Subject: robot arm for laser welding

Hello,

We make laser welding sets and sell them from a catalogue to small sheet-metal shops. Many of these shops weld the same frames and boxes every week and want a machine for it. Please design a six-axis robot arm that carries a fibre laser head with beam wobble and feeds cold filler wire into the seam. We expect to sell 200 a year.

The arm should reach 1.5 m from its upright axis to the wrist. It must carry 10 kg on the tool flange, head included, with the centre of gravity up to 100 mm off the flange's axis and 100 mm in front of its face. It has to serve tables over 270°. The first three axes should reach 150°/s and the wrist axes 220°/s. A taught point must repeat within ±0.1 mm. Complete with a full spool, it may weigh 220 kg, because the shops lift it with a small crane.

It stands on our 450 mm square floor plate, which has M16 anchors on a 324 by 252 mm rectangle and 12 mm dowels on a 288 mm square. Some shops will set the arm a quarter turn round. The tool flange must follow ISO 9409-1-50-4-M6. Our controller has six 220 V servo drives and a 24 V supply. Our laser cabinet sends 1,060 nm light through a fibre with a QBH plug, cooling water at 3 bar and argon at 0.1 bar. The 1.2 mm wire comes on 15 kg spools to ISO 544, 270 mm across. An 8-inch monitor with VESA 75 holes shows the seam.

The shops have fume, dust and grease in the air. The arm must hold its pose when the power fails and know its position at the next start. Motor and signal cables must unplug at the base. The operator must be able to shift the focus by 25 mm each way without opening the optics.

Regards

## Design

**What the reach asks of the shoulder**

I start with the arm stretched out level, because that pose sizes most of the machine. I set the shoulder 170 mm in front of the upright axis, make the upper arm 650 mm long, and put the wrist centre 700 mm ahead of the elbow and 165 mm above it. The forearm then spans √(700² + 165²) = 719 mm, and the reach is 170 + 650 + 719 = 1,539 mm.

My mass estimates are 21 kg for the upper arm, 25 kg for the elbow with what it carries, 9 kg for the forearm and 3 kg for the wrist. With 10 kg on the flange, J2 has to hold (21 × 0.33 + 25 × 0.65 + 9 × 1.17 + 3 × 1.37 + 10 × 1.60) × 9.81, about 528 N m. A size 80N cycloidal reducer at 101:1 is rated at 770 N m here, so I need no spring or gas balancer. At 150°/s, which is 2.62 rad/s, the 2 kW motor gives 2,000 / 2.62 = 763 N m before losses, if it holds its power at 2,525 rpm. Its 9.55 N m are rated at 2,000 rpm.

This load also decides where things go. The full spool and its holder weigh about 19 kg. On the elbow they would add 19 × 0.65 × 9.81 = 121 N m to J2, so they go on the turret. The feeder does go on the elbow, to keep the liner to the torch short. The J3 motor and reducer weigh about 7 kg. A parallel link could move them down to the shoulder, but it would save only 45 N m and would add a lever, a rod and their bearings. I leave them in the elbow.

Forearm, wrist and load put (9 × 0.52 + 3 × 0.72 + 10 × 0.95) × 9.81 = 160 N m on J3, against 245 N m rated; the elbow's own weight lies close to the axis. J1 carries no weight, only inertia: roughly 80 kg m² at full stretch. Its peak of 1,225 N m gives 15 rad/s², so it could reach 150°/s in under 0.2 s. At the wrist, the brief's load sits √(207² + 100²) = 230 mm from the J5 axis. That is 23 N m, or about 24 N m with the wrist itself, against 30 N m rated. The same 23 N m can fall on J4, which is rated at 51 N m. J6 needs 98 N × 0.1 m = 9.8 N m and has 11 N m. Up to its rated speed, each of the six motors gives more than its reducer's rating, so there the reducers set the limits.

**Wires through turning joints**

If the J1 motor sat on its own axis, the harness would have to wrap round the outside. At a radius of 200 mm and 165° of turn, that is 0.58 m of slack each way. I choose a hollow reducer and put the motor beside it. A 27-tooth pinion drives a 73-tooth gear, which gives 88:1 with the reducer's 32.54:1. The 22 mm harness rises through a guard tube with a 42 mm bore.

J4 follows the same idea. A belt turns a hollow shaft into a size 25 strain wave unit, and a tube with a 20 mm bore carries the wrist's wires through it. The unit's bearing takes 258 N m of tilt, and the forearm with its load puts about 130 N m on it at rest. At full stretch, J1's 15 rad/s² would add (10 × 1.77 × 0.82 + 9 × 1.34 × 0.4 + 3 × 1.54 × 0.6) × 15 = 330 N m sideways. In any pose J3 alone adds 10 × 0.95 × 0.82 + 9 × 0.52 × 0.4 + 3 × 0.72 × 0.6 = 11 N m for each rad/s², and on some 13 kg m² its peak torque could give up to (612 − 160) / 13 = 35 rad/s². So in every pose the controller holds J1 to 5 rad/s², which adds 110 N m at most, and J2 and J3 to 3 rad/s². Those two together add (10 × 2.55 × 0.82 + 9 × 1.69 × 0.4 + 3 × 2.09 × 0.6) × 3 = 92 N m to the 130, and the bearing sees √(222² + 110²) = 248 N m. That is only 4% under its limit, on estimated masses, and it leaves out speed. With the stretched arm at 45° and J1 and J2 both at 150°/s, speed adds 2 × 2.62² × 0.71 × (10 × 1.60 × 0.82 + 9 × 1.17 × 0.4 + 3 × 1.37 × 0.6) = 193 N m sideways, and J1's braking some 80 more: too much. J3's speed can add to this, so the controller must also limit all three when they turn together; those speeds, and the accelerations for weighed parts, are to be worked out. J1 then takes 0.5 s to reach 150°/s. J2 and J3 take 0.9 s and 66°, and as much to stop, which their ranges of 160° and more allow.

For J5, a motor in line with the reducer would stand out 161 mm from the wrist's middle. With the motor laid across the forearm and a belt to the joint, the cover ends at 90 mm, which matters between the walls of a box. J6 is small enough for direct drive. Its leads cross J5 in a loose coil.

All six servo motors have 24 V brakes and absolute encoders. Two lithium cells in the connector box keep the turn counts.

**Cast links, small parts from stock**

At 200 a year, sand casting suits the six links. The base is cast iron and the turret ductile iron, since their weight does not load J2. The other four are A356 aluminium. I considered a welded steel upper arm, but 3 mm plate weighs 24 kg/m² against 22 kg/m² for 8 mm aluminium, and the hubs would still have to be welded in and bored. The castings get about 1.5° of draft and about 3 mm of stock on machined faces. Paired seats are bored in one set-up, so that the axes stay true.

The upper arm is a closed box behind a shallow trough. If all of J1's peak torque twisted it, the walls would see about 1,225,000 / (2 × 6,400 × 8) = 12 MPa, before the core windows raise it locally.

The covers over motors and joints are moulded in ABS with 3 mm walls, and one tool makes both wrist covers. They sit on NBR gaskets that are squeezed from 1 to 0.8 mm. Brackets are laser cut or sawn, and round parts are turned. The J1 gears are hobbed and induction hardened but not ground, so I cut each tooth 0.08 mm thin to leave room for distortion.

I buy the motors, reducers, bearings, belts, connectors, optics, scanners, camera, feeder and monitor.

**A head on a hose**

The head hangs from an angle bracket. Two scanners wobble the beam, a 50 mm lens collimates it and a 220 mm lens focuses it. A threaded ring moves the fibre socket by ±1.5 mm, and the focus moves by (220/50)² times that, which is ±29 mm. The optics stay closed.

An insulating plate and shoulder bushes break the electrical path at the bracket. The filler wire can still join the head to the feeder, so I don't count the head as isolated.

Fibre, water, gas and leads run outside the arm in one 34 mm bundle, over a saddle on the elbow. From there it hangs in a free loop of 1.77 m, long enough for the whole ranges of J4, J5 and J6, though its twist keeps J4 and J6 from going to their ends together.

**Putting it together**

The J1 reducer goes into the turret. The turret goes onto the base, and nine M10 screws come up from below, before the base is anchored. The J1 motor, the J2 drive, the upper arm and the elbow follow. Forearm and wrist are built on the bench. The J3 motor goes in late, because the harness is laid and J4 plugged in through its empty barrel. Covers, spool, deck and head come last. For service, the first five motors and both belts are reached under the covers, and the J6 motor comes out of the wrist from below. The J4 motor is unplugged through the barrel, so the J3 motor comes out first. Without its motor or belt a joint has no brake, so the arm must first hang from the crane in a sling, with a prop under the head. A 1 t round sling for the forearm's waist and a prop with a screw foot come in the box, and the manual puts them first. A J1 reducer change means taking off the spool, the harness and the arm, then lifting base and turret off the floor and bolting them to an open trestle. The trestle belongs to the service kit: two rails of 60 mm square steel tube, 324 mm apart and drilled for the anchors, on four splayed legs 700 mm high. Sling, prop and trestle aren't in the model yet. The reducer comes away with the turret, which must be laid on a bench before it is taken out, so that nobody works under the hook.

**What holds and what doesn't**

- Reach: met, 1,539 mm.
- Payload: met at rest on every axis; J6 is closest, at 9.8 of 11 N m, without the hose loop's pull, which must still be added. The J4 bearing limits the acceleration of J1, J2 and J3, and their speeds when they turn together. The head takes about 5 of the 10 kg and hangs roughly 150 mm off the flange's axis, which is about 7 N m on J6.
- 270° of work: met by the arm, which turns 330°. The bundle's free length to the laser cabinet is to be tested.
- Speed: met by rating for each axis alone, with 173°/s on the slowest main axis and 250°/s on the slowest wrist axis. J2 at speed under full load is to be tested.
- Repeatability: to be tested. Gear play alone is 0.16 / 73 / 32.54 × 1,710 = 0.12 mm at the nozzle at full reach with the flange down, or ±0.06 mm. The give of the upper arm's casting alone would let the arm sway sideways at around 24 Hz, an estimate still to be tested.
- Mass: met. My budget is 180 kg, and the links as drawn may bring it to about 196 kg, of 220 kg allowed.
- Floor plate: met. The foot is 398 mm across, and eight holes allow the quarter turn. All four anchors are fitted. Without anchors the stretched arm would tip, and two in opposite corners would leave the other corners free to lift. The connector box stands out past the plate's edge at the back.
- Tool flange, spool, monitor, QBH plug and 220 V drives: met. Encoders, monitor, camera and scanners also need 5, 12 and ±15 V, which the cabinets must supply; the buyer has yet to confirm that they can.
- Water and argon: connected; tightness is to be tested.
- Fume, dust and grease: to be tested.
- Holding the pose: every axis has a brake; to be tested under load. Position after a power cut: met.
- Unplugging at the base: met for the motors and their encoders. The head's leads run on to the laser cabinet. That is a miss: with the feeder's and the monitor's, they need a plug of their own at the base, and enough slack beyond it for J1 to turn. The plug's place and the length of that slack are to be worked out.
- Focus shift: met, ±29 mm.

The weak spots are mostly in the dressing. With the flange down, the hose loop can hang about 90 mm below the nozzle. The seam can burn it there, so a spring retractor on the elbow must hold it up; its travel and its pull, for which J6 has only 1.2 N m left, are to be worked out. With J4 and J6 both at their ends it twists by some 317°, where 200° is advisable, so the controller stops the twist at 200°. The fibre bends at 82 mm over the head, and 100 mm would be kinder. A broken fibre can burn through its hose, so the bend must grow at least to that. New routes and lengths for the hoses, leads and liner on that loop are to be worked out. The fibre maker's least radius is still to be checked, here and on the saddle. The J6 leads also bend tighter than I would like, so their coil must be laid wider, to the cable maker's least radius. The head meets the forearm near ±150° of J6, and the fibre plug can touch it when J5 tilts far up. The controller has to keep those zones shut, but their edges are still to be measured on the first arm. The controller comes from the buyer, so I hand over the zones, the twist, the speeds and the accelerations as a list of settings, and must ask whether it can keep to them.

The model below doesn't have these changes yet:
- Holding up its release: hose loop, fibre, J6 leads, limits for the J4 bearing, base plug, closed zones of J5 and J6, sling, prop and trestle.

design.py (build123d, millimetres) builds the pieces and their assembly, and ends with product, the parts list, where each made piece names the folder of its shop programs. Its other words: bodies: what moves as one, the first standing still; joins: how the copies of a body hold; joints: a tree, each at 0 in the pose drawn; couples: gears, screws, belts and cables; springs: their two ends; cables: drawn only; order: each copy with the way it comes from, and how far; show: about six seconds of the product at work; stands: false if it is held, hung or bolted down; mounted: what a wall, door or bench holds; yearly: how many are made in a year; spec: the ratings, loads, sizes and flows of such a product; drives: what moves each axis; tools: tool points with their payload; harnesses: wires and cables with their ends, holds and runs, cut to length; tolerances: datums, sizes and fits that matter, by piece. Part 1 of 6:

FILE: design.py
"""Six-axis laser welding robot: a 10 kg, 1.5 m arm with wobble head, wire feeder, monitor and spool."""

import math
from bisect import bisect
from functools import cache
from itertools import accumulate
from typing import NamedTuple

from build123d import *


SHOULDER_OUT, SHOULDER_HIGH = 170, 487
ARM_LENGTH = 650
ELBOW_OFFSET = 165
FOREARM_LENGTH = 700
FLANGE_OUT = 107
ARM_LEAN = 39  # back from upright
FOREARM_RISE = 1  # above level
WRIST_BEND = 89  # down from straight

STOCK = 3  # on the machined faces of castings
DRAFT = 1.5
LEAD = 0.5  # lead-in chamfers
PLAY = 0.04  # comes off every pilot and spigot
RING_PRESS, TUBE_PRESS, LIGHT_PRESS = 0.015, 0.09, 0.07  # interference of bearing rings, the steel guard tube, and aluminium pieces
FLOAT = 0.5  # between a second bearing and its shoulder; the reducer locates the shaft
O_RING_CORD, O_RING_GAP = 2, 1.5  # a face seal is squeezed by a quarter
COVER_WALL = 3
COVER_SLOT, COVER_BOSS = 8.4, 13.4  # a screw's slot, and the boss behind it
GASKET_THICK, GASKET_FITTED, GASKET_RIM = 1, 0.8, 8.5  # flat gaskets under covers and lids
ZERO_KEY, ZERO_PIN = 6, 4  # at an axis's zero a gauge key enters a notch in each of its two links; J5 takes a pin
PAD = (30, 12, 6)  # the polyurethane pad on each striking face of the stops

# Base
FOOT_THICK, FOOT_TIP, FOOT_CORNER, FOOT_WAIST = 20, 202, 140, 166
ANCHOR_WIDE, ANCHOR_NARROW, ANCHOR_HOLE, DOWEL_HOLE = 324, 252, 18, 12
CONE_FOOT, CONE_TOP, BASE_HIGH, BASE_WALL = 320, 280, 203, 7
BASE_DECK, BASE_WEB = 135, 136  # the undersides of the reducer seat and of the web round it
THROAT_HALF, THROAT_END, THROAT_TOP = 91, 166, 174  # under the connector box
BOX_HALF, BOX_START, BOX_END, BOX_LOW, BOX_LIP, BOX_SHEET = 95, 145, 303, 21, 22, 2
BOX_FOAM, FOAM_SQUEEZE, CORNER_FOAM = 20, 0.25, 7  # sponge seals the lid's sides to the throat and to the back wall
THROAT_SILL, BOX_TOP = 52, THROAT_TOP + GASKET_FITTED + BOX_SHEET
RAIL_AT, RAIL_SPAN, RAIL_HIGH, RAIL_BAR = (55, 240), 76, 22, 10

# Turret
SKIRT_D, SKIRT_LOW, RIM_D, RIM_LOW, RIM_TOP = 292, 205, 304, 248, 262
DOG_OUT, DOG_HALF = 162, 15  # the stop lug on the skirt
SHOULDER_D, SHOULDER_FAR, SHOULDER_NEAR = 212, -112, 80
SHOULDER_COVER_D, SHOULDER_COVER_SIDE, SHOULDER_COVER_HIGH = 204, 60, 86
TAIL_ANGLE, TAIL_OUT, TAIL_D = -62, 112, 116  # the cable lobe of the shoulder cover
HOOD_SLOPE, HOOD_FOOT = 45, 515  # the hood's seat cuts the first axis at HOOD_FOOT
HOOD_HALF, HOOD_FRONT, HOOD_BACK, HOOD_HIGH = 85, -24, 263, 122
HOOD_ROOF, HOOD_FALL = (155, 522), 3.5  # the back edge of its roof, and the degrees at which the roof falls toward it
HOOD_EAVES, HOOD_FACET, HOOD_CORNER, HOOD_BAND = 470, 30, 171, 20  # where its facets start, their lean, the corner facets' distance, and the band along the rim
SPOOL_PAD = 120
SPOOL_SPACER = (64, 40, 20)  # it sets the spool arm outside the swing of the elbow cover
TURRET_WALL, TURRET_FLOOR = 7, 268
J1_MOTOR_FACE, J2_MOTOR_FACE, J2_SEAT = 335, -32, -78
J2_STOPS, J2_LUG = (213, 52), 301  # degrees round the shoulder: buffers on the turret, lug on the arm
J2_ZERO, J3_ZERO, J5_ZERO = 75, -40, 48  # degrees round shoulder and elbow, and the radius of the pin

# Upper arm: its inner and outer faces at the two hubs
ELBOW_D = 164
ARM_PARTING, ARM_WAIST = -150, 72
ARM_LOW_IN, ARM_LOW_OUT, ARM_TOP_IN, ARM_TOP_OUT = -114, -206, -84, -172
ARM_SLOPE = (90, 590)  # the outer face runs from one hub's level to the other's between these heights
CHANNEL_ENDS, CHANNEL_FLOOR, CHANNEL_RISE, CHANNEL_FLANK = (116, 560), -148, 3.5, 24  # the trough in the inner face
ARM_WALL, ARM_WINDOW, ARM_WINDOWS = 8, 40, (170, 410, 525)  # behind it the arm is a cored box
J3_STOPS, J3_LUG = (193, -9), 87  # degrees round the elbow: buffers on the arm, lug on the elbow
BUFFER_LONG, BUFFER_WIDE, BUFFER_HIGH, BUFFER_LUG = 54, 22, 12, 38
STOP_END, STOP_LONG, ELBOW_LUG_END = 18, 58, -106

# Elbow
ELBOW_FAR, ELBOW_NEAR, ELBOW_COVER_D, ELBOW_COVER_HIGH = -82, 92, 160, 44
NOSE_D, NOSE_FACE = 124, -112
BACK_AT, BACK_SLOPE, BACK_COVER_HIGH = 130, 20, 44  # the back opening, where it cuts the fourth axis
DECK_SEAT, SHIELD_HALF = 262, 77
ELBOW_WALL, BULKHEAD, BULKHEAD_THICK = 7, 70, 13
J3_MOTOR_FACE, J3_SEAT = -12, -54

# Forearm and wrist, from the wrist centre
FORK_D, FORK_HALF, FORK_GAP, FORK_CROTCH, FORK_END, FORK_RIM = 112, 62, 41, 80, 272, 9
NECK_END, NECK_FLANGE, NECK_FLANGE_THICK = 574, 122, 14
WRIST_COVER_HIGH = 27
WRIST_D, WRIST_HALF, WRIST_NOSE_D, WRIST_NOSE = 106, 39.5, 78, -62
FOREARM_WALL, NEAR_TRAY, FAR_TRAY = 6, 50, -54

# Gearing that the maker makes
MODULE, PINION_TEETH, CENTRE_TEETH, GEAR_WIDE, BACKLASH = 2, 27, 73, 16, 0.08  # the backlash comes off each gear; the teeth are hardened and not ground
BELT_PITCH, BELT_WIDE, BELT_BACK, PITCH_LINE = 5, 10, 1.8, 0.57  # HTD 5M
GROOVE_WIDE, GROOVE_DEEP, TIP_RADIUS, PULLEY_WIDE = 3.2, 2.2, 0.48, 12
MOTOR_TEETH, J4_TEETH, J5_TEETH = 24, 36, 32
J4_CENTRES, J5_CENTRES = 74.4, 179.9  # belts of 300 and 500 mm
BELT_OUT, PLATE_THICK = 17.5, 6  # from the motor's face


class Motor(NamedTuple):
    """An AC servo with brake and absolute encoder."""
    frame: float
    pilot: float
    circle: float
    screw: float
    flange: float
    length: float
    cap: float  # the encoder's end
    shaft: float
    shaft_long: float
    socket_back: float
    socket_out: float
    socket_apart: float


MOTOR_2000 = Motor(130, 110, 145, 8, 12, 180, 30, 22, 55, 165, 52, 28)
MOTOR_1000 = Motor(80, 70, 90, 5, 8, 138, 26, 19, 35, 124, 32, 20)
MOTOR_400 = Motor(60, 50, 70, 5, 6, 118, 24, 14, 30, 106, 24, 14)
MOTOR_200 = Motor(60, 50, 70, 5, 6, 98, 24, 14, 30, 86, 24, 14)
MOTOR_100 = Motor(40, 30, 46, 3, 5, 92, 20, 8, 25, 54, 24, 13)


class Cycloid(NamedTuple):
    """A cycloidal reducer; heights run from the seat of its case toward the carrier's face."""
    flange: float
    thick: float
    circle: float
    screw: float
    count: int
    body: float
    back: float
    nose: float
    carrier: float
    tail: float
    face: float
    bore: float
    out_circle: float
    out_screw: float
    out_count: int


CYCLOID_50C = Cycloid(222, 22, 202, 10, 8, 182, -18, 42, 150, -26, 52, 80, 118, 10, 9)
CYCLOID_80N = Cycloid(189, 22, 171, 8, 16, 154, -20, 42, 130, -20, 54, 40, 100, 10, 9)
CYCLOID_25N = Cycloid(133, 16, 123, 5, 16, 112, -9, 32, 94, -20, 42, 32, 70, 8, 9)


class Wave(NamedTuple):
    """A strain wave unit with its crossed roller bearing; depths run back from the output face."""
    flange: float
    front: float
    back: float
    circle: float
    count: int
    nose: float
    nose_at: float
    tail: float
    length: float
    output: float
    out_circle: float
    out_screw: float
    out_count: int
    generator: float


WAVE_25 = Wave(107, 12, 22, 96, 10, 86, 4, 80, 44, 72, 54, 5, 8, 36)  # the hollow type, whose bearing takes 258 N m of tilt
WAVE_20 = Wave(90, 16, 23, 81, 8, 72, 7, 62, 29, 54, 32, 5, 6, 20)
WAVE_17 = Wave(78, 18, 25, 69, 6, 60, 3, 48, 29, 45, 22, 4, 6, 20)

BEARING_6807, BEARING_6813, BEARING_6901 = (35, 47, 7), (65, 85, 10), (12, 24, 6)
J1_TUBE_D, J4_TUBE_D, LIP_SEAL = 50, 24, (50, 65, 8)
CONDUIT_D, GLAND_THREAD, HARNESS_D, HOSE_D = 26, 32, 22, 34
TOOL_D, TOOL_CIRCLE, TOOL_RECESS, TOOL_RECESS_DEEP, TOOL_THICK = 63, 50, 31.5, 6, 14  # ISO 9409-1-50-4-M6

# Welding head, from the middle of the tool flange
ANGLE_LEG, ANGLE_THICK, ANGLE_WIDE, ANGLE_FRONT = 125, 12, 70, -90
INSULATOR_THICK, HEAD_PLATE_THICK, HEAD_MOUNT_THICK, HEAD_PLATE_HIGH, HEAD_LID_THICK = 8, 6, 15, 90, 12
BUSH_D, BUSH_FLANGE = 7, 2  # the head screws are insulated too
HEAD_FAR, HEAD_NEAR, HEAD_FRONT, HEAD_LOW, HEAD_TOP = -55, 35, -212, -153, -63
HEEL_LONG, HEEL_HIGH = 10, 27  # the step of the housing under its mount
RECESS_FRONT, RECESS_LOW, RECESS_TOP, RECESS_DEEP = -170, -102, -70, 7  # for the water manifold
BEAM_IN, BEAM_OUT, MIRROR_HIGH = (8, -193), (-28, -171), -90
COLLIMATOR_D, COLLIMATOR_LONG = 36, 84
FOCUS_RING_TOP, FOCUS_RING_THICK = 51, 5
FOCUS_THREAD, FOCUS_PITCH, FOCUS_TRAVEL = 33, 0.75, 1.5  # the fibre's travel moves the focus 29 mm each way
FIBRE_RADIUS, FIBRE_WAY = 82, 166  # the fibre's loop over the head, and the way that it leans
LIMITER_ARC, FIBRE_BARE = 36, 66  # the degrees of that loop at which the bend limiter ends and the sleeve begins
FOCUS_SIDE, FOCUS_HIGH, DRAWER_WIDE, DRAWER_THICK = 45, 28, 25, 8
BARREL_D, BARREL_LONG, NOZZLE_LONG = 24, 141, 38
CLAMP_LOW, CLAMP_THICK, ROD_AT, ROD_D, ROD_TOP, ROD_LONG = -305, 16, (28, 10), 12, -247, 70
KNUCKLE_D, KNUCKLE_LONG, KNUCKLE_TONGUE, ROD_STUB = 16, 24, 12, (8, 9)
LINK_LONG, LINK_WIDE, LINK_THICK, LINK_ANGLE = 18, 11, 6, 10
WIRE_ANGLE, WIRE_BEND, WIRE_TIP_LONG, GUIDE_D = 30, 32, 22, 6
GUIDE_STRAIGHTS, GUIDE_RADIUS = (20, 32), 20

# Deck on the elbow
DECK_FAR, DECK_NEAR, DECK_FRONT, DECK_BACK, DECK_THICK = -52, 186, -110, 56, 10
MONITOR_POST_AT, MONITOR_POST = (6, -92), (45, 20, 190)
MONITOR, MONITOR_HIGH, VESA = (182, 158, 33), 425, 75
SADDLE_POST_AT, SADDLE_POST = (-30, 28), (40, 30, 304)
SADDLE_HIGH, SADDLE_IN, SADDLE_OUT, SADDLE_ARC, SADDLE_SHEET = 478, 104, 145, (32, 132), 3
FEEDER_AT, FEED_LINE, FEED_ROLL_D, FEED_ROLLS = (135, -30), (34, 56), 30, 64
LINER_D, LINER_GRIP, OUTLET_LONG = 7, 14, 22  # a collet nut grips each end of the red liner

# Spool on the turret
SPOOL_AT, SPOOL_D, SPOOL_WIDE, SPOOL_BORE = (147, 525), 270, 100, 50.5  # the least bore of ISO 544
SPOOL_ARM_THICK, SPOOL_ARM_WIDE, SPOOL_ARM_ANGLE = 8, 100, 46
SPOOL_ARM_FOOT, SPOOL_ARM_TOP = (-183, -49, -160), 230  # from the spindle: the foot's front, back and underside, and the top of the bend
SPOOL_TAB, SPOOL_TAB_WIDE, SPOOL_TAB_BEND, EYE_OUT = 65, 36, 105, 43  # the tab's straight length, its width and degrees, and the eye's place on it

# Each link's frame; the first two stand in the product's own
SHOULDER = Pos(0, -SHOULDER_OUT, SHOULDER_HIGH)
ARM = SHOULDER * Rot(-ARM_LEAN, 0, 0)
ELBOW = ARM * Pos(0, 0, ARM_LENGTH) * Rot(ARM_LEAN - FOREARM_RISE, 0, 0)
FOREARM = ELBOW * Pos(0, -FOREARM_LENGTH, ELBOW_OFFSET)
WRIST = FOREARM * Rot(WRIST_BEND - 90, 0, 0)
TOOL = WRIST * Pos(0, 0, -FLANGE_OUT)


# ---------------------------------------------------------------- Work planes, named for the way that they face


def up(x=0, y=0, z=0):
    return Plane((x, y, z), (1, 0, 0), (0, 0, 1))


def down(x=0, y=0, z=0):
    return Plane((x, y, z), (-1, 0, 0), (0, 0, -1))


def near(x=0, y=0, z=0):
    return Plane((x, y, z), (0, 1, 0), (1, 0, 0))


def far(x=0, y=0, z=0):
    return Plane((x, y, z), (0, -1, 0), (-1, 0, 0))


def fore(x=0, y=0, z=0):
    return Plane((x, y, z), (1, 0, 0), (0, -1, 0))


def aft(x=0, y=0, z=0):
    return Plane((x, y, z), (-1, 0, 0), (0, 1, 0))


def moved(place, plane):
    return Plane(place * plane.location)


def spun(plane, angle):
    return Plane(plane.location * Rot(0, 0, angle))


def flipped(plane):
    return Plane(plane.location * Rot(0, 180, 0))


def polar(radius, angle):
    return radius * math.cos(math.radians(angle)), radius * math.sin(math.radians(angle))


def ring(circle, count, start=0):
    return [polar(circle / 2, start + 360 * k / count) for k in range(count)]


def grid(wide, high):
    return [(-wide / 2, -high / 2), (wide / 2, -high / 2), (wide / 2, high / 2), (-wide / 2, high / 2)]


def pair(apart):
    return [(-apart / 2, 0), (apart / 2, 0)]


# ---------------------------------------------------------------- Features, added to the part that is being built

CUT, KEEP = Mode.SUBTRACT, Mode.INTERSECT


def turned(profile, plane=Plane.XY, mode=Mode.ADD):
    """Revolves (diameter, height) or (diameter, height, fillet) corners about the plane's normal."""
    shape = outline([(d / 2, *rest) for d, *rest in profile])
    revolve(Plane(plane.origin, plane.x_dir, -plane.y_dir) * shape, Axis(plane.origin, plane.z_dir), mode=mode)


def rod(d, start, end, plane=Plane.XY, mode=Mode.ADD):
    with Locations(plane.offset((start + end) / 2)):
        Cylinder(d / 2, abs(end - start), mode=mode)


def prism(shape, start, end, plane=Plane.XY, mode=Mode.ADD):
    extrude(plane.offset(start) * shape, end - start, dir=plane.z_dir, mode=mode)


def tapered(levels, plane=Plane.XY, mode=Mode.ADD, ruled=True):
    """Lofts through (height, outline) levels."""
    add(Solid.make_loft([(plane.offset(h) * shape).outer_wire() for h, shape in levels], ruled), mode=mode)


def block(xs, ys, zs, radius=0, mode=Mode.ADD):
    prism(window(*xs, *ys, radius), *zs, mode=mode)


def outline(corners):
    """A polygon through (u, v) or (u, v, fillet) corners."""
    with BuildSketch() as sketch:
        Polygon(*[c[:2] for c in corners], align=None)
        for u, v, radius in (c for c in corners if len(c) == 3 and c[2]):
            fillet(sketch.vertices().sort_by_distance((u, v, 0))[0], radius)
    return sketch.face()


def window(u0, u1, v0, v1, radius=0):
    return outline([(u0, v0, radius), (u1, v0, radius), (u1, v1, radius), (u0, v1, radius)])


def tile(wide, high, radius=0):
    return window(-wide / 2, wide / 2, -high / 2, high / 2, radius)


def hexagon(flats):
    return outline(ring(flats / math.cos(math.pi / 6), 6))


def drop(d, at, tail):
    """Two circles and their tangents: one of d at the origin, one of tail at at."""
    way = math.degrees(math.atan2(at[1], at[0]))
    side = math.degrees(math.acos((d - tail) / 2 / math.hypot(*at)))
    big = [polar(d / 2, way + a) for a in (side, 180, -side)]
    small = [Vector(at) + polar(tail / 2, way + a) for a in (-side, 0, side)]
    with BuildSketch() as sketch:
        with BuildLine():
            ThreePointArc(*big)
            Line(big[2], small[0])
            ThreePointArc(*small)
            Line(small[2], big[0])
        make_face()
    return sketch.face()


def oval(points):
    """A closed smooth outline through the points."""
    return Face(Wire([Edge.make_spline([Vector(p) for p in points], periodic=True, parameters=list(range(len(points) + 1)))]))


def section(x, y0, y1, z0, z1, above, below):
    """A link's outline across X, widest on the parting plane z = 0. above, below: 2 an ellipse, 6 nearly square."""
    y, half, edges = (y0 + y1) / 2, (y1 - y0) / 2, []
    for high, power in ((z1, above), (z0, below)):
        lean = math.tan(math.radians(DRAFT)) * abs(high)
        turns = [k * math.pi / 400 for k in range(401)]
        rise = [math.sin(t) ** (2 / power) if 0 < k < 400 else 0 for k, t in enumerate(turns)]
        fine = [Vector(x, y + (half - lean * r) * math.copysign(abs(math.cos(t)) ** (2 / power), math.cos(t)), high * r) for t, r in zip(turns, rise)]
        run = [0, *accumulate((b - a).length for a, b in zip(fine, fine[1:]))]
        spots = [(bisect(run, s := run[-1] * k / 12) - 1, s) for k in range(1, 12)]
        points = [fine[0], *(fine[i] + (fine[i + 1] - fine[i]) * ((s - run[i]) / (run[i + 1] - run[i])) for i, s in spots), fine[-1]]
        ways = [Vector(0, -lean, way * high).normalized() * (run[-1] / 12) for way in (1, -1)]
        edges.append(Edge.make_spline(points, ways, parameters=list(range(13)), scale=False))
    return Wire(edges)


def even(rows, count=16):
    """Rows at even steps, on curves that pass through the given ones and never overshoot them."""
    steps = [math.hypot(b[0] - a[0], max(abs(v - u) for u, v in zip(a[1:5], b[1:5]))) for a, b in zip(rows, rows[1:])]
    rates = [[(v - u) / h for u, v in zip(a, b)] for a, b, h in zip(rows, rows[1:], steps)]
    slopes = [rates[0], *([2 * p * q / (p + q) if p * q > 0 else 0 for p, q in zip(a, b)] for a, b in zip(rates, rates[1:])), rates[-1]]
    for i in range(count):
        s, k = i * sum(steps) / (count - 1), 0
        while k < len(steps) - 1 and s > steps[k]:
            s, k = s - steps[k], k + 1
        t, h = s / steps[k], steps[k]
        yield [(1 + 2 * t) * (1 - t) ** 2 * a + t * (1 - t) ** 2 * h * p + t * t * (3 - 2 * t) * b + t * t * (t - 1) * h * q
               for a, b, p, q in zip(rows[k], rows[k + 1], slopes[k], slopes[k + 1])]


def sculpted(rows, plane, mode=Mode.ADD):
    """Lofts a smooth body along the plane's X through rows (x, y0, y1, z0, z1, fullness above, below)."""
    add(Solid.make_loft([plane * section(*row) for row in even(rows)]), mode=mode)


def blend(part, radius):
    """Rounds the seam that the last feature made where it met the rest."""
    fillet(part.edges(Select.NEW), radius)


def trim(plane, stock=STOCK, reach=400):
    """Cuts a casting off beyond a face that lies along the pull, with a ridge on the parting for draft."""
    fall = reach * math.tan(math.radians(1))
    roof = outline([(-reach, stock + 1.5 - fall), (0, stock + 1.5), (reach, stock + 1.5 - fall), (reach, reach), (-reach, reach)])
    prism(roof, -reach, reach, Plane(plane.origin, plane.x_dir, -plane.y_dir), CUT)


def drafted(shape, ends, plane, mode=Mode.ADD):
    """A boss or rib that narrows from the parting plane to each end; shape(inset) gives its outline."""
    tapered([(h, shape(abs(h) * math.tan(math.radians(DRAFT)))) for h in sorted({0, *ends})], plane, mode)


def lug(u0, u1, v0, v1, radius=3):
    return lambda inset: window(u0 + inset, u1 - inset, v0 + inset, v1 - inset, radius)


def involute(teeth):
    """A spur gear of 20 degrees, with a tooth on +X."""
    pitch = MODULE * teeth / 2
    base, root, tip = pitch * math.cos(math.radians(20)), pitch - 1.25 * MODULE, pitch + MODULE
    unrolled = lambda r: math.tan(a := math.acos(base / r)) - a
    half = lambda r: math.degrees((math.pi * MODULE / 2 - BACKLASH) / (2 * pitch) + unrolled(pitch) - unrolled(max(r, base)))
    radii = [root + (tip - root) * k / 5 for k in range(6)]
    with BuildSketch() as sketch:
        with BuildLine():
            for at in (360 * k / teeth for k in range(teeth)):
                for side in (-1, 1):
                    Spline(*[polar(r, at + side * half(r)) for r in radii])
                ThreePointArc(*[polar(tip, at + side * half(tip)) for side in (-1, 0, 1)])
                Line(polar(root, at + half(root)), polar(root, at + 360 / teeth - half(root)))
        make_face()
    return sketch.face()


def keyway(shaft):
    """The width of a hub's keyway, and its top from the axis."""
    wide, high = PARALLEL_KEY[shaft]
    return wide, shaft / 2 + high + 0.3


def cut_keyway(shaft, start, end, plane=Plane.XY):
    wide, top = keyway(shaft)
    prism(window(0, top, -wide / 2, wide / 2), start, end, plane, CUT)


def add_key(shaft, start, end, plane):
    wide, high = PARALLEL_KEY[shaft]
    prism(slot((0, start + wide / 2), (0, end - wide / 2), wide - 0.02), 0, shaft / 2 + high, plane)


def slot(start, end, wide):
    return Pos(*start) * drop(wide, (end[0] - start[0], end[1] - start[1]), wide)


UPWARD = Plane((0, 0, 0), (0, 0, 1), (-1, 0, 0))  # rows: height, front, back, -near side, -far side
BACKWARD = near()  # rows: distance back, low, high, far side, near side


# ---------------------------------------------------------------- Machined features: each stands once, for the model and for its program

PITCH = {3: 0.5, 4: 0.7, 5: 0.8, 6: 1, 8: 1.25, 10: 1.5, 12: 1.75, 16: 2}
CLEARANCE = {3: 3.4, 4: 4.5, 5: 5.5, 6: 6.6, 8: 9, 10: 11, 12: 13}
HEAD = {3: 5.5, 4: 7, 5: 8.5, 6: 10, 8: 13, 10: 16}  # ISO 4762
KEY = {3: 2.5, 4: 3, 5: 4, 6: 5, 8: 6, 10: 8}
WASHER = {5: (10, 5.3, 1), 8: (16, 8.4, 1.6), 10: (20, 10.5, 2)}  # ISO 7089
CLINCH = {3: (4.2, 6.3, 1.5), 4: (5.4, 7.9, 2)}  # self-clinching nuts: shank, body, height
PARALLEL_KEY = {8: (3, 1.2), 12: (4, 1.5), 14: (5, 2), 19: (6, 2.5), 22: (6, 2.5), 32: (5, 1.2), 36: (5, 1.2)}  # DIN 6885, low on hollow shafts: width, and height over the shaft
DRILL_POINT, JIG_DRILL_POINT = 140, 118


class Facing(NamedTuple):
    """All that stands over the plane within the outline comes off; hollow is air already."""
    name: str
    plane: Plane
    shape: Face
    hollow: Face = None
    high: float = 2 * STOCK

    def cut(self):
        prism(self.shape, 0, self.high, self.plane, CUT)


class Pocket(NamedTuple):
    name: str
    plane: Plane
    shape: Face
    depth: float

    def cut(self):
        prism(self.shape, -self.depth, 0, self.plane, CUT)


class Bore(NamedTuple):
    """A round seat below the plane. In a casting it is cored to within the stock, and open inside the diameter cored."""
    name: str
    plane: Plane
    d: float
    depth: float
    cored: float = None
    lead: float = 0

    def cut(self):
        mouth = [(self.d, -self.lead), (self.d + 2 * self.lead, 0)] if self.lead else [(self.d, 0)]
        turned([(0, -self.depth), (self.d, -self.depth), *mouth, (0, 0)], self.plane, CUT)


class Holes(NamedTuple):
    """Drilled holes below the plane; with a thread, d is its major diameter."""
    name: str
    plane: Plane
    spots: list
    d: float
    depth: float
    thread: float = 0
    blind: bool = False
    sink: tuple = None  # a counterbore's diameter and depth
    reamed: bool = False
    fine: float = 0
    point: float = DRILL_POINT

    @property
    def pitch(self):
        return self.fine or PITCH[self.d]

    @property
    def core(self):
        return round(self.d - self.pitch + 0.01, 1) if self.thread else self.d

    def cut(self):
        steps = [self.sink] * bool(self.sink) + [(self.d, self.thread)] * (0 < self.thread < self.depth)
        steps.append((self.core if self.thread < self.depth else self.d, self.depth))
        profile = [(0, 0)]
        for d, depth in steps:
            profile += [(d, profile[-1][1]), (d, -depth)]
        profile.append((0, -self.depth - self.blind * self.core / 2 / math.tan(math.radians(self.point / 2))))
        with BuildPart() as hole:
            turned(profile)
        add([self.plane.location * Pos(*spot) * hole.part for spot in self.spots], mode=CUT)


class Screws(NamedTuple):
    """Screws of one joint face. The plane is that face and looks toward the heads, which bear at grip, or on washers that lie there."""
    name: str
    link: str
    plane: Plane
    spots: list
    size: float
    length: float
    grip: float
    kind: str = "Screw"
    washers: bool = False

    @property
    def piece(self):
        return f"{self.kind} M{self.size}x{self.length}"

    @property
    def seat(self):
        return self.grip + (WASHER[self.size][2] if self.washers else 0)

    @property
    def thread(self):
        return math.ceil(self.length - self.seat + 2 * PITCH[self.size])

    def tapped(self, through=0):
        if through:
            return Holes(self.name, self.plane, self.spots, self.size, through, through)
        return Holes(self.name, self.plane, self.spots, self.size, self.thread + 2 * PITCH[self.size], self.thread, True)

    def clear(self, thick=0):
        sink = (math.ceil(HEAD[self.size] + 0.5), thick - self.grip) if thick > self.grip else None
        return Holes(self.name, self.plane.offset(thick or self.grip), self.spots, CLEARANCE[self.size], thick or self.grip, sink=sink)


class FaceSeal(NamedTuple):
    """An O-ring in a shallow recess below the plane, inside the joint's screws."""
    link: str
    plane: Plane
    bore: float

    def recess(self, cored, room=0):
        return Bore("O-ring recess", self.plane, self.bore + 2 * O_RING_CORD + room, O_RING_GAP, cored)


class Turning(NamedTuple):
    """A round piece: (diameter, height) corners of its outside and of its bore, both rising."""
    outside: list
    inside: list = ()

    def add(self):
        turned([*self.outside, *(self.inside[::-1] or [(0, self.outside[-1][1]), (0, self.outside[0][1])])])


def stepped(start, *steps, lead=LEAD):
    """The corners of a shaft with steps of (diameter, up to), chamfered at both ends; a negative lead makes it a bore."""
    corners = []
    for d, end in steps:
        corners, start = corners + [(d, start), (d, end)], end
    (d0, low), (d1, top) = corners[0], corners[-1]
    return [(d0 - 2 * lead, low), (d0, low + abs(lead)), *corners[1:-1], (d1, top - abs(lead)), (d1 - 2 * lead, top)] if lead else corners


def within(place, *features):
    """The features in the frame of a piece that stands at place."""
    back = (place.location if isinstance(place, Plane) else place).inverse()
    return [f._replace(plane=moved(back, f.plane)) for f in features]


def machine(features):
    for feature in features:
        feature.cut()


def disc(d, u=0, v=0):
    return Pos(u, v) * Face(Wire.make_circle(d / 2))


def radial(plane, angle, radius, high=0):
    """A plane that looks outward from a round body, with its X along that body's axis."""
    turn = spun(plane, angle)
    return Plane(turn.from_local_coords((radius, 0, high)), turn.z_dir, turn.x_dir)


def zero_notch(plane, angle, inner, outer, depth=4):
    return Pocket("zero notch", spun(plane, angle), slot((inner + ZERO_KEY / 2, 0), (outer + ZERO_KEY / 2, 0), ZERO_KEY), depth)


def dowel_holes(plane, spots, d, depth, blind=True):
    return Holes("dowels", plane, spots, d, depth, blind=blind, reamed=True)


MIDDLE = [(0, 0)]


# ---------------------------------------------------------------- Where things sit, each in its link's frame, and the screws that hold them
# Screws of reducers, motors and stops are class 12.9. They and the set screws go in with threadlocker, plugs and fittings with thread sealant.

FRAME = {"base": Pos(), "turret": Pos(), "upper arm": ARM, "elbow": ELBOW, "forearm": FOREARM, "wrist": WRIST, "tool": TOOL}


def case_screws(name, link, plane, unit, length):
    return Screws(name, link, plane, ring(unit.circle, unit.count, 180 / unit.count), unit.screw, length, unit.thick)


def output_screws(name, link, plane, unit, length, grip, **more):
    return Screws(name, link, plane, ring(unit.out_circle, unit.out_count), unit.out_screw, length, grip, **more)


def wave_screws(name, link, plane, unit, length, spacer=0):
    return Screws(name, link, plane, ring(unit.circle, unit.count, 90), 4, length, unit.back - unit.front + spacer)


def motor_screws(name, link, plane, motor, length):
    return Screws(name, link, flipped(plane), ring(motor.circle, 4, 45), motor.screw, length, motor.flange)


def cover_screws(name, link, plane, spots):
    return Screws(name, link, plane, spots, 4, 10, COVER_WALL + GASKET_FITTED)


def arm_pad(across, high, proud=4):
    """A level seat on the sloping outer face of the upper arm."""
    start, end = ARM_SLOPE
    return far(round(ARM_LOW_OUT + (ARM_TOP_OUT - ARM_LOW_OUT) * (high - start) / (end - start)) - proud, across, high)


# J1: the carrier stands on the base, the case turns with the turret
J1_CENTRES = MODULE * (PINION_TEETH + CENTRE_TEETH) / 2
J1_UNIT = down(z=SKIRT_LOW)
J1_CARRIER_FACE = SKIRT_LOW - CYCLOID_50C.face
J1_GEAR = up(z=SKIRT_LOW - CYCLOID_50C.tail + 3)
J1_MOTOR = spun(down(y=J1_CENTRES, z=J1_MOTOR_FACE), 180)
J1_SEAL_TOP = TURRET_FLOOR + 6
J1_CASE_SCREWS = case_screws("J1 case", "turret", J1_UNIT, CYCLOID_50C, 35)
J1_CARRIER_SCREWS = output_screws("J1 carrier", "base", down(z=J1_CARRIER_FACE), CYCLOID_50C, 35, J1_CARRIER_FACE - BASE_DECK)
J1_GEAR_SCREWS = Screws("centre gear", "turret", J1_GEAR, ring(72, 6), 4, 20, 11)
J1_MOTOR_SCREWS = motor_screws("J1 motor", "turret", J1_MOTOR, MOTOR_2000, 25)
J1_PINION_SCREW = Screws("J1 pinion", "turret", J1_MOTOR.offset(MOTOR_2000.shaft_long), MIDDLE, 6, 50, 38)
J1_CARRIER_SEAL, J1_MOTOR_SEAL = FaceSeal("base", up(z=J1_CARRIER_FACE), 90), FaceSeal("turret", flipped(J1_MOTOR), MOTOR_2000.pilot)
HOOD_SEAT = Plane((0, 0, HOOD_FOOT), (1, 0, 0), (0, *polar(1, 90 - HOOD_SLOPE)))
HOOD_SCREWS = cover_screws("hood", "turret", HOOD_SEAT, [(side * (HOOD_HALF - 4.5), v) for side in (-1, 1) for v in (HOOD_FRONT + 40, (HOOD_FRONT + HOOD_BACK) / 2, HOOD_BACK - 40)])
DOG = fore(y=-DOG_OUT, z=RIM_LOW + 3)  # its face, at the grease nipple
J1_STOP_FOOT, J1_STOP_HORN, J1_STOP_THICK, J1_STOP_SUNK = (66, 12), (20, 70), 16, 4  # in a crash at speed the horn bends and is renewed
J1_STOP = fore(y=THROAT_END - 1, z=THROAT_TOP - J1_STOP_SUNK)
J1_STOP_SCREWS = Screws("J1 stop", "base", up(*J1_STOP.offset(J1_STOP_THICK / 2).origin), pair(48), 8, 25, J1_STOP_FOOT[1])
TURRET_GLAND = far(-108, -10, 318)
TURRET_TIE_BAR = near(y=-17, z=468)  # high up, to give the harness length to twist in
J1_VENT = aft(y=SKIRT_D / 2, z=236)  # grease out

# The connector box
TRAY = up(y=THROAT_END, z=BOX_LOW)
TRAY_FLOOR = BOX_LOW + BOX_SHEET
TRAY_SCREWS = Screws("box tray", "base", aft(y=THROAT_END, z=BOX_LOW + 22), pair(152), 6, 12, BOX_SHEET)
LID_SPOT = dict(y=(THROAT_END + BOX_END) / 2, z=BOX_LOW + 14)
LID_NEAR_SCREWS = Screws("box lid", "base", near(BOX_HALF - BOX_SHEET, **LID_SPOT), pair(70), 4, 8, BOX_SHEET, "Button screw")
LID_FAR_SCREWS = LID_NEAR_SCREWS._replace(plane=far(BOX_SHEET - BOX_HALF, **LID_SPOT))
LID_FRONT_SCREWS = LID_NEAR_SCREWS._replace(plane=up(y=THROAT_END - 11, z=THROAT_TOP), spots=pair(150), length=10, grip=BOX_SHEET + GASKET_FITTED)
LID_BACK_SCREWS = LID_FRONT_SCREWS._replace(plane=up(y=BOX_END - 12, z=THROAT_TOP))  # they brace the wall that carries the sockets
RAIL = up(*RAIL_AT, BOX_TOP)
RAIL_SCREWS = Screws("tie rail", "base", spun(flipped(RAIL), 90), pair(RAIL_SPAN), 5, 12, BOX_SHEET)
POWER_SOCKET, SIGNAL_SOCKET = aft(-10, BOX_END, 96), aft(66, BOX_END, 146)
POWER_SOCKET_SCREWS = Screws("power socket", "base", POWER_SOCKET, grid(130, 32), 4, 10, 4)  # size 24B
SIGNAL_SOCKET_SCREWS = Screws("signal socket", "base", SIGNAL_SOCKET, grid(22, 22), 3, 8, 3)
BOARD_SIZE, BOARD_THICK, BOARD_HOLES = (70, 100), 1.6, grid(60, 90)
BOARD = up(42, 232, BOX_LOW + 10)
BOARD_PLUGS = {**{f"J{k + 1}": (26 * (k % 2) - 13, 14 * (k // 2) - 28) for k in range(6)}, "J7": (12, 20), "J8": (-22, 28), "J9": (-22, 37)}
BOARD_SCREWS = Screws("board", "base", BOARD, BOARD_HOLES, 3, 8, BOARD_THICK)
CELL_D, CELL_LONG, CELL_APART = 26, 50, 38
CELL_CLIP = up(-50, 258, TRAY_FLOOR)
CELL_CLIP_SCREWS = Screws("cell clip", "base", CELL_CLIP, [(0, -8), (0, 8)], 3, 8, 3)
SPACER, LONG_SPACER = (18, 6.6, 30), 60
BOX_CLAMP = up(-10, 184, TRAY_FLOOR + SPACER[2])
BOX_CLAMP_SCREW = Screws("cable clamp", "base", BOX_CLAMP.offset(-SPACER[2] - BOX_SHEET), MIDDLE, 6, 45, 4 + SPACER[2] + BOX_SHEET)
RING_TERMINAL = 0.8
BOX_EARTH_SCREW = Screws("box earth", "base", down(-72, 205, BOX_LOW), MIDDLE, 4, 12, 0)  # an earth stud, with a lock nut over the terminal
BOX_EARTH = flipped(BOX_EARTH_SCREW.plane).offset(BOX_SHEET + CLINCH[4][2])
BASE_EARTH_SCREW = Screws("base earth", "base", aft(-60, THROAT_END, 150), MIDDLE, 4, 6, RING_TERMINAL)
CLINCHED = [LID_NEAR_SCREWS, LID_FAR_SCREWS, LID_BACK_SCREWS, POWER_SOCKET_SCREWS, SIGNAL_SOCKET_SCREWS, CELL_CLIP_SCREWS, BOX_EARTH_SCREW]  # into nuts in the tray

# J2: the case sits in the turret, the carrier turns the upper arm
J2_AXIS = moved(SHOULDER, near())
TAIL_AT = polar(TAIL_OUT, TAIL_ANGLE)
J2_UNIT = moved(SHOULDER, far(J2_SEAT))
J2_CARRIER = far(J2_SEAT)
J2_MOTOR = flipped(spun(J2_AXIS.offset(J2_MOTOR_FACE), TAIL_ANGLE - 90))
J2_CASE_SCREWS = case_screws("J2 case", "turret", J2_UNIT, CYCLOID_80N, 35)
J2_CARRIER_SCREWS = output_screws("J2 carrier", "upper arm", J2_CARRIER.offset(CYCLOID_80N.face), CYCLOID_80N, 35, 19, washers=True)
J2_MOTOR_SCREWS = motor_screws("J2 motor", "turret", J2_MOTOR, MOTOR_2000, 25)
J2_GEAR_SCREW = Screws("J2 input gear", "turret", J2_MOTOR.offset(MOTOR_2000.shaft_long), MIDDLE, 6, 50, 36)
J2_CARRIER_SEAL, J2_MOTOR_SEAL = FaceSeal("upper arm", flipped(J2_CARRIER_SCREWS.plane), 50), FaceSeal("turret", flipped(J2_MOTOR), MOTOR_2000.pilot)
J2_VENT = radial(J2_AXIS, 90 - HOOD_SLOPE, SHOULDER_D / 2, J2_MOTOR_FACE - 15)  # grease out, on the back of the barrel
SHOULDER_COVER, SHOULDER_COVER_ANGLES = J2_AXIS.offset(SHOULDER_NEAR), (10, 88, 180)
TAIL_FLANK = TAIL_ANGLE - math.degrees(math.acos((SHOULDER_COVER_D - TAIL_D) / 2 / TAIL_OUT))
SHOULDER_COVER_SCREWS = cover_screws("shoulder cover", "turret", SHOULDER_COVER, [
    *[polar(SHOULDER_COVER_D / 2 - 4.5, a) for a in SHOULDER_COVER_ANGLES], polar(TAIL_OUT + TAIL_D / 2 - 4.5, TAIL_ANGLE),
    tuple(Vector(TAIL_AT) * 0.7 + polar((0.3 * SHOULDER_COVER_D + 0.7 * TAIL_D) / 2 - 4.5, TAIL_FLANK))[:2]])
J2_BUFFERS = [radial(J2_AXIS, a, SHOULDER_D / 2 + 4, SHOULDER_FAR + 18) for a in J2_STOPS]
J2_BUFFER_SCREWS = [Screws("J2 buffer", "turret", plane, pair(20), 8, 25, BUFFER_HIGH) for plane in J2_BUFFERS]
ARM_WINDOW_SEATS = [arm_pad(0, high, 2) for high in ARM_WINDOWS]
ARM_CLAMPS = [arm_pad(-22, high) for high in (235, 470)]
ARM_CLAMP_SCREWS = [Screws("conduit clamp", "upper arm", plane, MIDDLE, 6, 16, 4) for plane in ARM_CLAMPS]
ARM_HOSE_CLAMP = arm_pad(24, 350)
ARM_HOSE_SCREW = Screws("hose clamp", "upper arm", ARM_HOSE_CLAMP, MIDDLE, 6, 16, 4)

# J3: the case sits in the elbow, the carrier is screwed to the upper arm
J3_UNIT = far(J3_SEAT)
J3_CARRIER = far(J3_SEAT, z=ARM_LENGTH)
J3_MOTOR = spun(far(J3_MOTOR_FACE), -90)
J3_CASE_SCREWS = case_screws("J3 case", "elbow", J3_UNIT, CYCLOID_25N, 25)
J3_CARRIER_SCREWS = output_screws("J3 carrier", "upper arm", J3_CARRIER.offset(CYCLOID_25N.face), CYCLOID_25N, 30, 17, washers=True)
J3_MOTOR_SCREWS = motor_screws("J3 motor", "elbow", J3_MOTOR, MOTOR_1000, 16)
J3_GEAR_SCREW = Screws("J3 input gear", "elbow", J3_MOTOR.offset(MOTOR_1000.shaft_long), MIDDLE, 6, 50, 38)
J3_CARRIER_SEAL, J3_MOTOR_SEAL = J2_CARRIER_SEAL._replace(plane=flipped(J3_CARRIER_SCREWS.plane)), FaceSeal("elbow", flipped(J3_MOTOR), MOTOR_1000.pilot)
J3_VENT = radial(near(), -20, ELBOW_D / 2 + 1, J3_MOTOR_FACE - 12)  # grease out, on the back of the barrel
ELBOW_COVER = near(ELBOW_NEAR)
ELBOW_COVER_SCREWS = cover_screws("elbow cover", "elbow", ELBOW_COVER, ring(ELBOW_COVER_D - 9, 4, 45))
ARM_STOPS = [spun(radial(near(z=ARM_LENGTH), a, ELBOW_D / 2 + 6, ARM_TOP_IN - 32), 180) for a in J3_STOPS]
ARM_STOP_SCREWS = [Screws("stop block", "upper arm", plane, pair(20), 8, 25, BUFFER_HIGH) for plane in ARM_STOPS]
STOP_DOWEL = [(-22, 0)]  # it takes the blow off the screws
ARM_PLUGS = [screws.plane.offset(screws.grip) for screws in (J2_CARRIER_SCREWS, J3_CARRIER_SCREWS)]
ELBOW_GLAND = far(-SHIELD_HALF - 2, 0, ELBOW_OFFSET - 5)
SHIELD_SCREW = Screws("shield plug", "elbow", near(SHIELD_HALF, -60, ELBOW_OFFSET), MIDDLE, 4, 8, 0, "Button screw")

# J4: a belt behind the bulkhead turns the hollow shaft of the unit in the nose
J4_UNIT = fore(y=NOSE_FACE - 3, z=ELBOW_OFFSET)
J4_OUTPUT = fore(y=FOREARM_LENGTH + NOSE_FACE - 3)
J4_DISC, J4_DISC_THICK, J4_SPIGOT = fore(y=NECK_END), 13, 70
J4_AXIS = aft(z=ELBOW_OFFSET)
J4_PLATE = aft(y=BULKHEAD, z=ELBOW_OFFSET - J4_CENTRES)
J4_CASE_SCREWS = wave_screws("J4 case", "elbow", J4_UNIT.offset(-WAVE_25.back), WAVE_25, 20)
J4_OUTPUT_SCREWS = output_screws("J4 output", "forearm", J4_OUTPUT, WAVE_25, 16, 8)
NECK_SCREWS = Screws("forearm flange", "forearm", J4_DISC, ring(104, 6, 30), 6, 25, NECK_FLANGE_THICK)
J4_MOTOR_SCREWS = motor_screws("J4 motor", "elbow", J4_PLATE, MOTOR_400, 12)
J4_PLATE_SCREWS = Screws("J4 motor plate", "elbow", J4_PLATE, [(u, v + 10) for u, v in grid(80, 24)], 5, 16, PLATE_THICK, washers=True)
ELBOW_TIE_POST = aft(-26, BULKHEAD, ELBOW_OFFSET + 55)
BACK_SEAT = Plane((0, BACK_AT, ELBOW_OFFSET), (-1, 0, 0), (0, *polar(1, BACK_SLOPE)))
BACK_COVER_SCREWS = cover_screws("back cover", "elbow", BACK_SEAT, [(u, v - 22) for u, v in grid(121, 136)])

# J5: a belt under the near cover; the far cheek carries the trunnion
J5_UNIT = far(NEAR_TRAY - WAVE_20.front)
J5_PLATE = J5_MOTOR = spun(near(NEAR_TRAY, J5_CENTRES), 90)
J5_PLATE_LONG = 106
# A cap on the reducer's tail carries the input shaft in two ball bearings, the outer one in the plane of the belt
J5_CAP, J5_CAP_FLANGE, J5_CAP_NECK, J5_CAP_LIP = flipped(J5_UNIT.offset(-WAVE_20.back)), 4, 31, 1
J5_BEARINGS_AT, J5_SHIM, J5_KEY_LONG = WAVE_20.length - WAVE_20.back + 0.2, (15.5, 12.1, 1.5), 8
J5_BEARINGS_END = J5_BEARINGS_AT + 2 * BEARING_6901[2]
J5_PILOT_D, J5_PILOT_HEAD, J5_PILOT_HALF = 18, 20, 7  # it centres the reducer's output in line with the trunnion; the wrist shuts its head in
J5_CASE_SCREWS = wave_screws("J5 case", "forearm", near(NEAR_TRAY), WAVE_20, 20, J5_CAP_FLANGE)
J5_OUTPUT_SCREWS = output_screws("J5 output", "wrist", J5_UNIT, WAVE_20, 16, 8)
J5_MOTOR_SCREWS = motor_screws("J5 motor", "forearm", J5_MOTOR, MOTOR_200, 12)
J5_PLATE_SCREWS = Screws("J5 motor plate", "forearm", J5_PLATE, grid(36, 84), 5, 16, PLATE_THICK, washers=True)
JACK = spun(near(NEAR_TRAY, J5_CENTRES - J5_PLATE_LONG / 2 - 14), 90)
JACK_SCREWS = Screws("jack block", "forearm", JACK, pair(18), 4, 16, 10)
TRUNNION, TRUNNION_SPIGOT, TRUNNION_LONG = far(-WRIST_HALF), 44, 18
TRUNNION_SCREWS = Screws("trunnion", "wrist", TRUNNION, ring(54, 4, 45), 4, 25, TRUNNION_LONG)
TIE_MOUNT = far(-WRIST_HALF - TRUNNION_LONG, 23)
TIE_MOUNT_SCREW = Screws("tie mount", "wrist", TIE_MOUNT, MIDDLE, 3, 8, 2)
FORK_SPOTS = [(-51.5, 0), *[(u, side * v) for u, v in ((35, 51.5), (145, 50), (236, 37)) for side in (-1, 1)]]
NEAR_COVER, FAR_COVER = near(FORK_HALF), spun(far(-FORK_HALF), 180)
NEAR_COVER_SCREWS = cover_screws("wrist cover", "forearm", NEAR_COVER, FORK_SPOTS)
FAR_COVER_SCREWS = cover_screws("wrist cover", "forearm", FAR_COVER, FORK_SPOTS)

# J6: motor, adapter and unit go into the wrist from below
J6_UNIT = down(z=TOOL_THICK - FLANGE_OUT)
J6_ADAPTER, J6_SPIGOT, J6_ADAPTER_THICK = down(z=WRIST_NOSE), 60, 6
J6_MOTOR = spun(J6_ADAPTER.offset(-8), -90)
J6_CASE_SCREWS = wave_screws("J6 case", "wrist", J6_ADAPTER, WAVE_17, 20, J6_ADAPTER_THICK)
J6_MOTOR_SCREWS = motor_screws("J6 motor", "wrist", J6_MOTOR, MOTOR_100, 10)
J6_HUB_SCREW = Holes("hub screw", radial(J6_ADAPTER, 0, WAVE_17.generator / 2, -2), MIDDLE, 3, 7, 7)  # reached through the adapter
J6_OUTPUT = down(z=TOOL_THICK)
J6_OUTPUT_SCREWS = output_screws("J6 output", "tool", J6_OUTPUT, WAVE_17, 12, 3.5)

# The head
TOOL_SCREWS = Screws("tool", "tool", down(), ring(TOOL_CIRCLE, 4, 45), 6, 12, 5.5)
TOOL_DOWEL = [(0, TOOL_CIRCLE / 2)]
HEAD_BACK = ANGLE_FRONT - INSULATOR_THICK - HEAD_PLATE_THICK - HEAD_MOUNT_THICK
HEAD_MOUNT = aft(y=HEAD_BACK, z=HEAD_PLATE_HIGH / 2 - ANGLE_LEG)
HEAD_PLATE = HEAD_MOUNT.offset(HEAD_MOUNT_THICK)
INSULATOR = HEAD_PLATE.offset(HEAD_PLATE_THICK)
HEAD_SCREWS = Screws("head", "tool", aft(y=HEAD_BACK, z=-94), grid(42, 40), 5, 55, BUSH_FLANGE + ANGLE_THICK + ANGLE_FRONT - HEAD_BACK, washers=True)
HEAD_DOWELS, BRACKET_DOWELS, DOWEL_D = [(0, -22), (0, 22)], [(-24, 45), (24, 45)], 5  # both pairs end inside the insulating plate

HEAD_LID = fore((HEAD_FAR + HEAD_NEAR) / 2, HEAD_FRONT, (HEAD_LOW + HEAD_TOP) / 2)
HEAD_LID_SCREWS = Screws("head lid", "tool", HEAD_LID, grid(80, 80), 3, 16, 8.5)
DISPLAY_AT, DISPLAY_LEAD, DISPLAY = (-16, 71), (-26, 71), (46, 54, 6)
COLLIMATOR, CAMERA = up(*BEAM_IN, HEAD_TOP), up(*BEAM_OUT, HEAD_TOP)
FOCUS_SLEEVE, FIBRE_SOCKET = COLLIMATOR.offset(FOCUS_RING_TOP), COLLIMATOR.offset(COLLIMATOR_LONG)
SCANNER_D, SCANNER_REACH, SCANNER_WELL = 20, 27, 36
SCANNERS = [spun(near(HEAD_NEAR, BEAM_IN[1], MIRROR_HIGH), -45), spun(down(BEAM_IN[0], BEAM_OUT[1], MIRROR_HIGH - SCANNER_REACH), 45)]
SCANNER_SCREWS = [Screws("scanner", "tool", plane, pair(27), 3, 10, 3) for plane in SCANNERS]
SIDE_COVER, SIDE_COVER_THICK, SIDE_COVER_BACK, SIDE_COVER_NOTCH = near(HEAD_NEAR), 2, -143, (RECESS_FRONT - 2, RECESS_LOW)
SIDE_COVER_SCREWS = Screws("side cover", "tool", SIDE_COVER, [(-206, -143), (-150, -143), (-193, -67.5)], 3, 8, SIDE_COVER_THICK)
MIRROR_SEAT = fore(BEAM_OUT[0], BEAM_OUT[1] + 15, MIRROR_HIGH)
MIRROR, MIRROR_ANGLE, MIRROR_DOWELS, HOLDER_THICK = (22, 2, 23), 45, [(3, -6), (26, -6)], 7  # the scanners' offsets centre the beam in the nozzle
MIRROR_SCREWS = Screws("mirror holder", "tool", MIRROR_SEAT, [(-9, 4), (14.5, -6)], 3, 8, 3)
FOLD_MIRROR = spun(MIRROR_SEAT.offset(MIRROR_SCREWS.grip), MIRROR_ANGLE)
DRIVER_SIZE = (48, 52)
DRIVER = up(HEAD_NEAR + SIDE_COVER_THICK - DRIVER_SIZE[0] / 2, HEAD_BACK - 1 - DRIVER_SIZE[1] / 2, HEAD_TOP)
DRIVER_SCREWS = Screws("scanner driver", "tool", DRIVER, [(-18, 0), (8, 0)], 3, 10, 4)
MANIFOLD, MANIFOLD_D, MANIFOLD_THICK = near(HEAD_NEAR - RECESS_DEEP, -146, (RECESS_LOW + RECESS_TOP) / 2), 28, 9
MANIFOLD_SCREWS = Screws("water manifold", "tool", MANIFOLD, ring(19, 2, 90), 3, 10, 5)
WATER_WAYS, WATER_RING, WATER_RING_GAP = pair(11), (5, 1.5), 1.1
WATER_PORTS = [moved(MANIFOLD.location, up(*spot, MANIFOLD_THICK)) for spot in WATER_WAYS]
WATER_PLUG = aft(-10, HEAD_BACK, MANIFOLD.origin.Z)
FOCUS = down(*BEAM_OUT, HEAD_LOW)
BARREL = FOCUS.offset(FOCUS_HIGH)
BARREL_FLANGE, BARREL_FLANGE_THICK = 56, 22
BARREL_SCREWS = Screws("nozzle barrel", "tool", FOCUS, grid(33, 33), 3, 45, FOCUS_HIGH + 10)
DRAWER_SCREW = Screws("window drawer", "tool", moved(FOCUS.location, fore(y=-FOCUS_SIDE / 2, z=13)), MIDDLE, 3, 10, 5)
NOZZLE = BARREL.offset(BARREL_LONG)
GAS_PORT = radial(BARREL, 0, BARREL_FLANGE / 2 - 1, 6)
WIRE_CLAMP = up(*BEAM_OUT, CLAMP_LOW)
WIRE_CLAMP_SCREW = Screws("wire clamp", "tool", moved(WIRE_CLAMP.location, fore(-18, 1.5, CLAMP_THICK / 2)), MIDDLE, 4, 20, 13)
WIRE_ROD = moved(WIRE_CLAMP.location, down(*ROD_AT, ROD_TOP - CLAMP_LOW))
# The knuckle turns on the rod, the link on the knuckle and the swivel block on the link; a screw locks each. The wire runs in the plane of the beam
SWIVEL_THICK, SWIVEL_FRONT, SWIVEL_BACK, GUIDE_DROP, TIP_THREAD, GUIDE_NUT = 10, -7, 17, 9, 10, 3.2
KNUCKLE = WIRE_ROD.offset(ROD_LONG)
KNUCKLE_FLAT = fore(KNUCKLE.origin.X, BEAM_OUT[1] + SWIVEL_THICK / 2 + LINK_THICK, KNUCKLE.origin.Z - KNUCKLE_LONG + KNUCKLE_TONGUE / 2)
WIRE_LINK = spun(KNUCKLE_FLAT, -LINK_ANGLE)
LINK_SCREW = Screws("wire link", "tool", WIRE_LINK, MIDDLE, 4, 12, LINK_THICK)
SWIVEL = spun(moved(WIRE_LINK.location, up(0, -LINK_LONG, LINK_THICK)), LINK_ANGLE + WIRE_ANGLE)
SWIVEL_SCREW = Screws("swivel", "tool", SWIVEL, MIDDLE, 4, 16, SWIVEL_THICK)
WIRE_TIP = moved(SWIVEL.location, far(SWIVEL_FRONT, -GUIDE_DROP, SWIVEL_THICK / 2))
GUIDE_SEAT = moved(SWIVEL.location, near(SWIVEL_BACK, -GUIDE_DROP, SWIVEL_THICK / 2))
WIRE_GUIDE = moved(SWIVEL.location, up(SWIVEL_FRONT + TIP_THREAD + 1, -GUIDE_DROP, SWIVEL_THICK / 2))
LAMP = WIRE_CLAMP_SCREW.plane.offset(11.5)
TOOL_HOSE_CLAMP = spun(far(HEAD_FAR - SPACER[2], -146, -75), -10)  # it points along the sixth axis, so that the bundle winds either way
TOOL_HOSE_SCREW = Screws("hose clamp", "tool", TOOL_HOSE_CLAMP.offset(-SPACER[2]), MIDDLE, 6, 45, 4 + SPACER[2])

# The deck
DECK, DECK_TOP = up(z=DECK_SEAT), DECK_SEAT + DECK_THICK
DECK_SCREWS = Screws("deck", "elbow", up(y=-28, z=DECK_SEAT), grid(52, 56), 8, 25, DECK_THICK)
MONITOR_FOOT, SADDLE_FOOT, FEEDER = (up(*at, DECK_TOP) for at in (MONITOR_POST_AT, SADDLE_POST_AT, FEEDER_AT))
MONITOR_POST_SCREWS = Screws("monitor post", "elbow", flipped(MONITOR_FOOT), pair(26), 5, 16, 4.5)
SADDLE_POST_SCREWS = Screws("saddle post", "elbow", flipped(SADDLE_FOOT), grid(24, 16), 5, 16, 4.5)
FEEDER_SCREWS = Screws("feeder", "elbow", flipped(FEEDER), grid(40, 110), 6, 16, DECK_THICK)
VESA_PLATE, VESA_THICK = fore(MONITOR_POST_AT[0], MONITOR_POST_AT[1] - MONITOR_POST[1] / 2, MONITOR_HIGH), 6
VESA_POST_SCREWS = Screws("monitor plate", "elbow", flipped(VESA_PLATE), [(0, -22), (0, 22)], 5, 25, MONITOR_POST[1])
VESA_SCREWS = Screws("monitor", "elbow", flipped(VESA_PLATE.offset(VESA_THICK)), grid(VESA, VESA), 4, 12, VESA_THICK)
SADDLE = near(*SADDLE_POST_AT, SADDLE_HIGH)
SADDLE_SPOTS = [(0, SADDLE_IN - 18), (0, SADDLE_IN - 42)]
SADDLE_SCREWS = [Screws("saddle", "elbow", plane.offset(SADDLE_POST[0] / 2), SADDLE_SPOTS, 5, 12, SADDLE_SHEET) for plane in (SADDLE, flipped(SADDLE))]
FEED_ROLL_PLANES = [moved(FEEDER.location, near(FEED_LINE[0], y, FEED_LINE[1] - FEED_ROLL_D / 2)) for y, _ in pair(FEED_ROLLS)]
FEED_GEAR = moved(FEEDER.location, near(FEED_LINE[0], 0, FEED_LINE[1] - FEED_ROLL_D / 2 - 14))
FEED_INLET, FEED_OUTLET = (moved(FEEDER.location, side(FEED_LINE[0], z=FEED_LINE[1]).offset(out)) for side, out in ((aft, 88), (fore, 76)))
# The process bundle's clips stand off on spacers and point along its bends
DECK_HOSE_CLAMP = spun(aft(SADDLE_POST_AT[0] - (SADDLE_POST[0] - SPACER[0]) / 2, SADDLE_POST_AT[1] + SADDLE_POST[1] / 2 + LONG_SPACER, DECK_TOP + 54), 33)
DECK_HOSE_SCREW = Screws("hose clamp", "elbow", DECK_HOSE_CLAMP.offset(-LONG_SPACER), MIDDLE, 6, 80, 4 + LONG_SPACER)
TURRET_HOSE_CLAMP = spun(far(TURRET_GLAND.origin.X - SPACER[2], 135, 310), -120)
TURRET_HOSE_SCREW = Screws("hose clamp", "turret", TURRET_HOSE_CLAMP.offset(-SPACER[2]), MIDDLE, 6, 45, 4 + SPACER[2])

# The spool
SPOOL_ARM = near(SPOOL_PAD + SPOOL_SPACER[2], *SPOOL_AT)
SPOOL_ARM_SCREWS = Screws("spool arm", "turret", near(SPOOL_PAD, 58, 380), pair(36), 10, 40, SPOOL_SPACER[2] + SPOOL_ARM_THICK, "Button screw")
SPINDLE = near(*SPOOL_ARM.offset(SPOOL_ARM_THICK).origin)
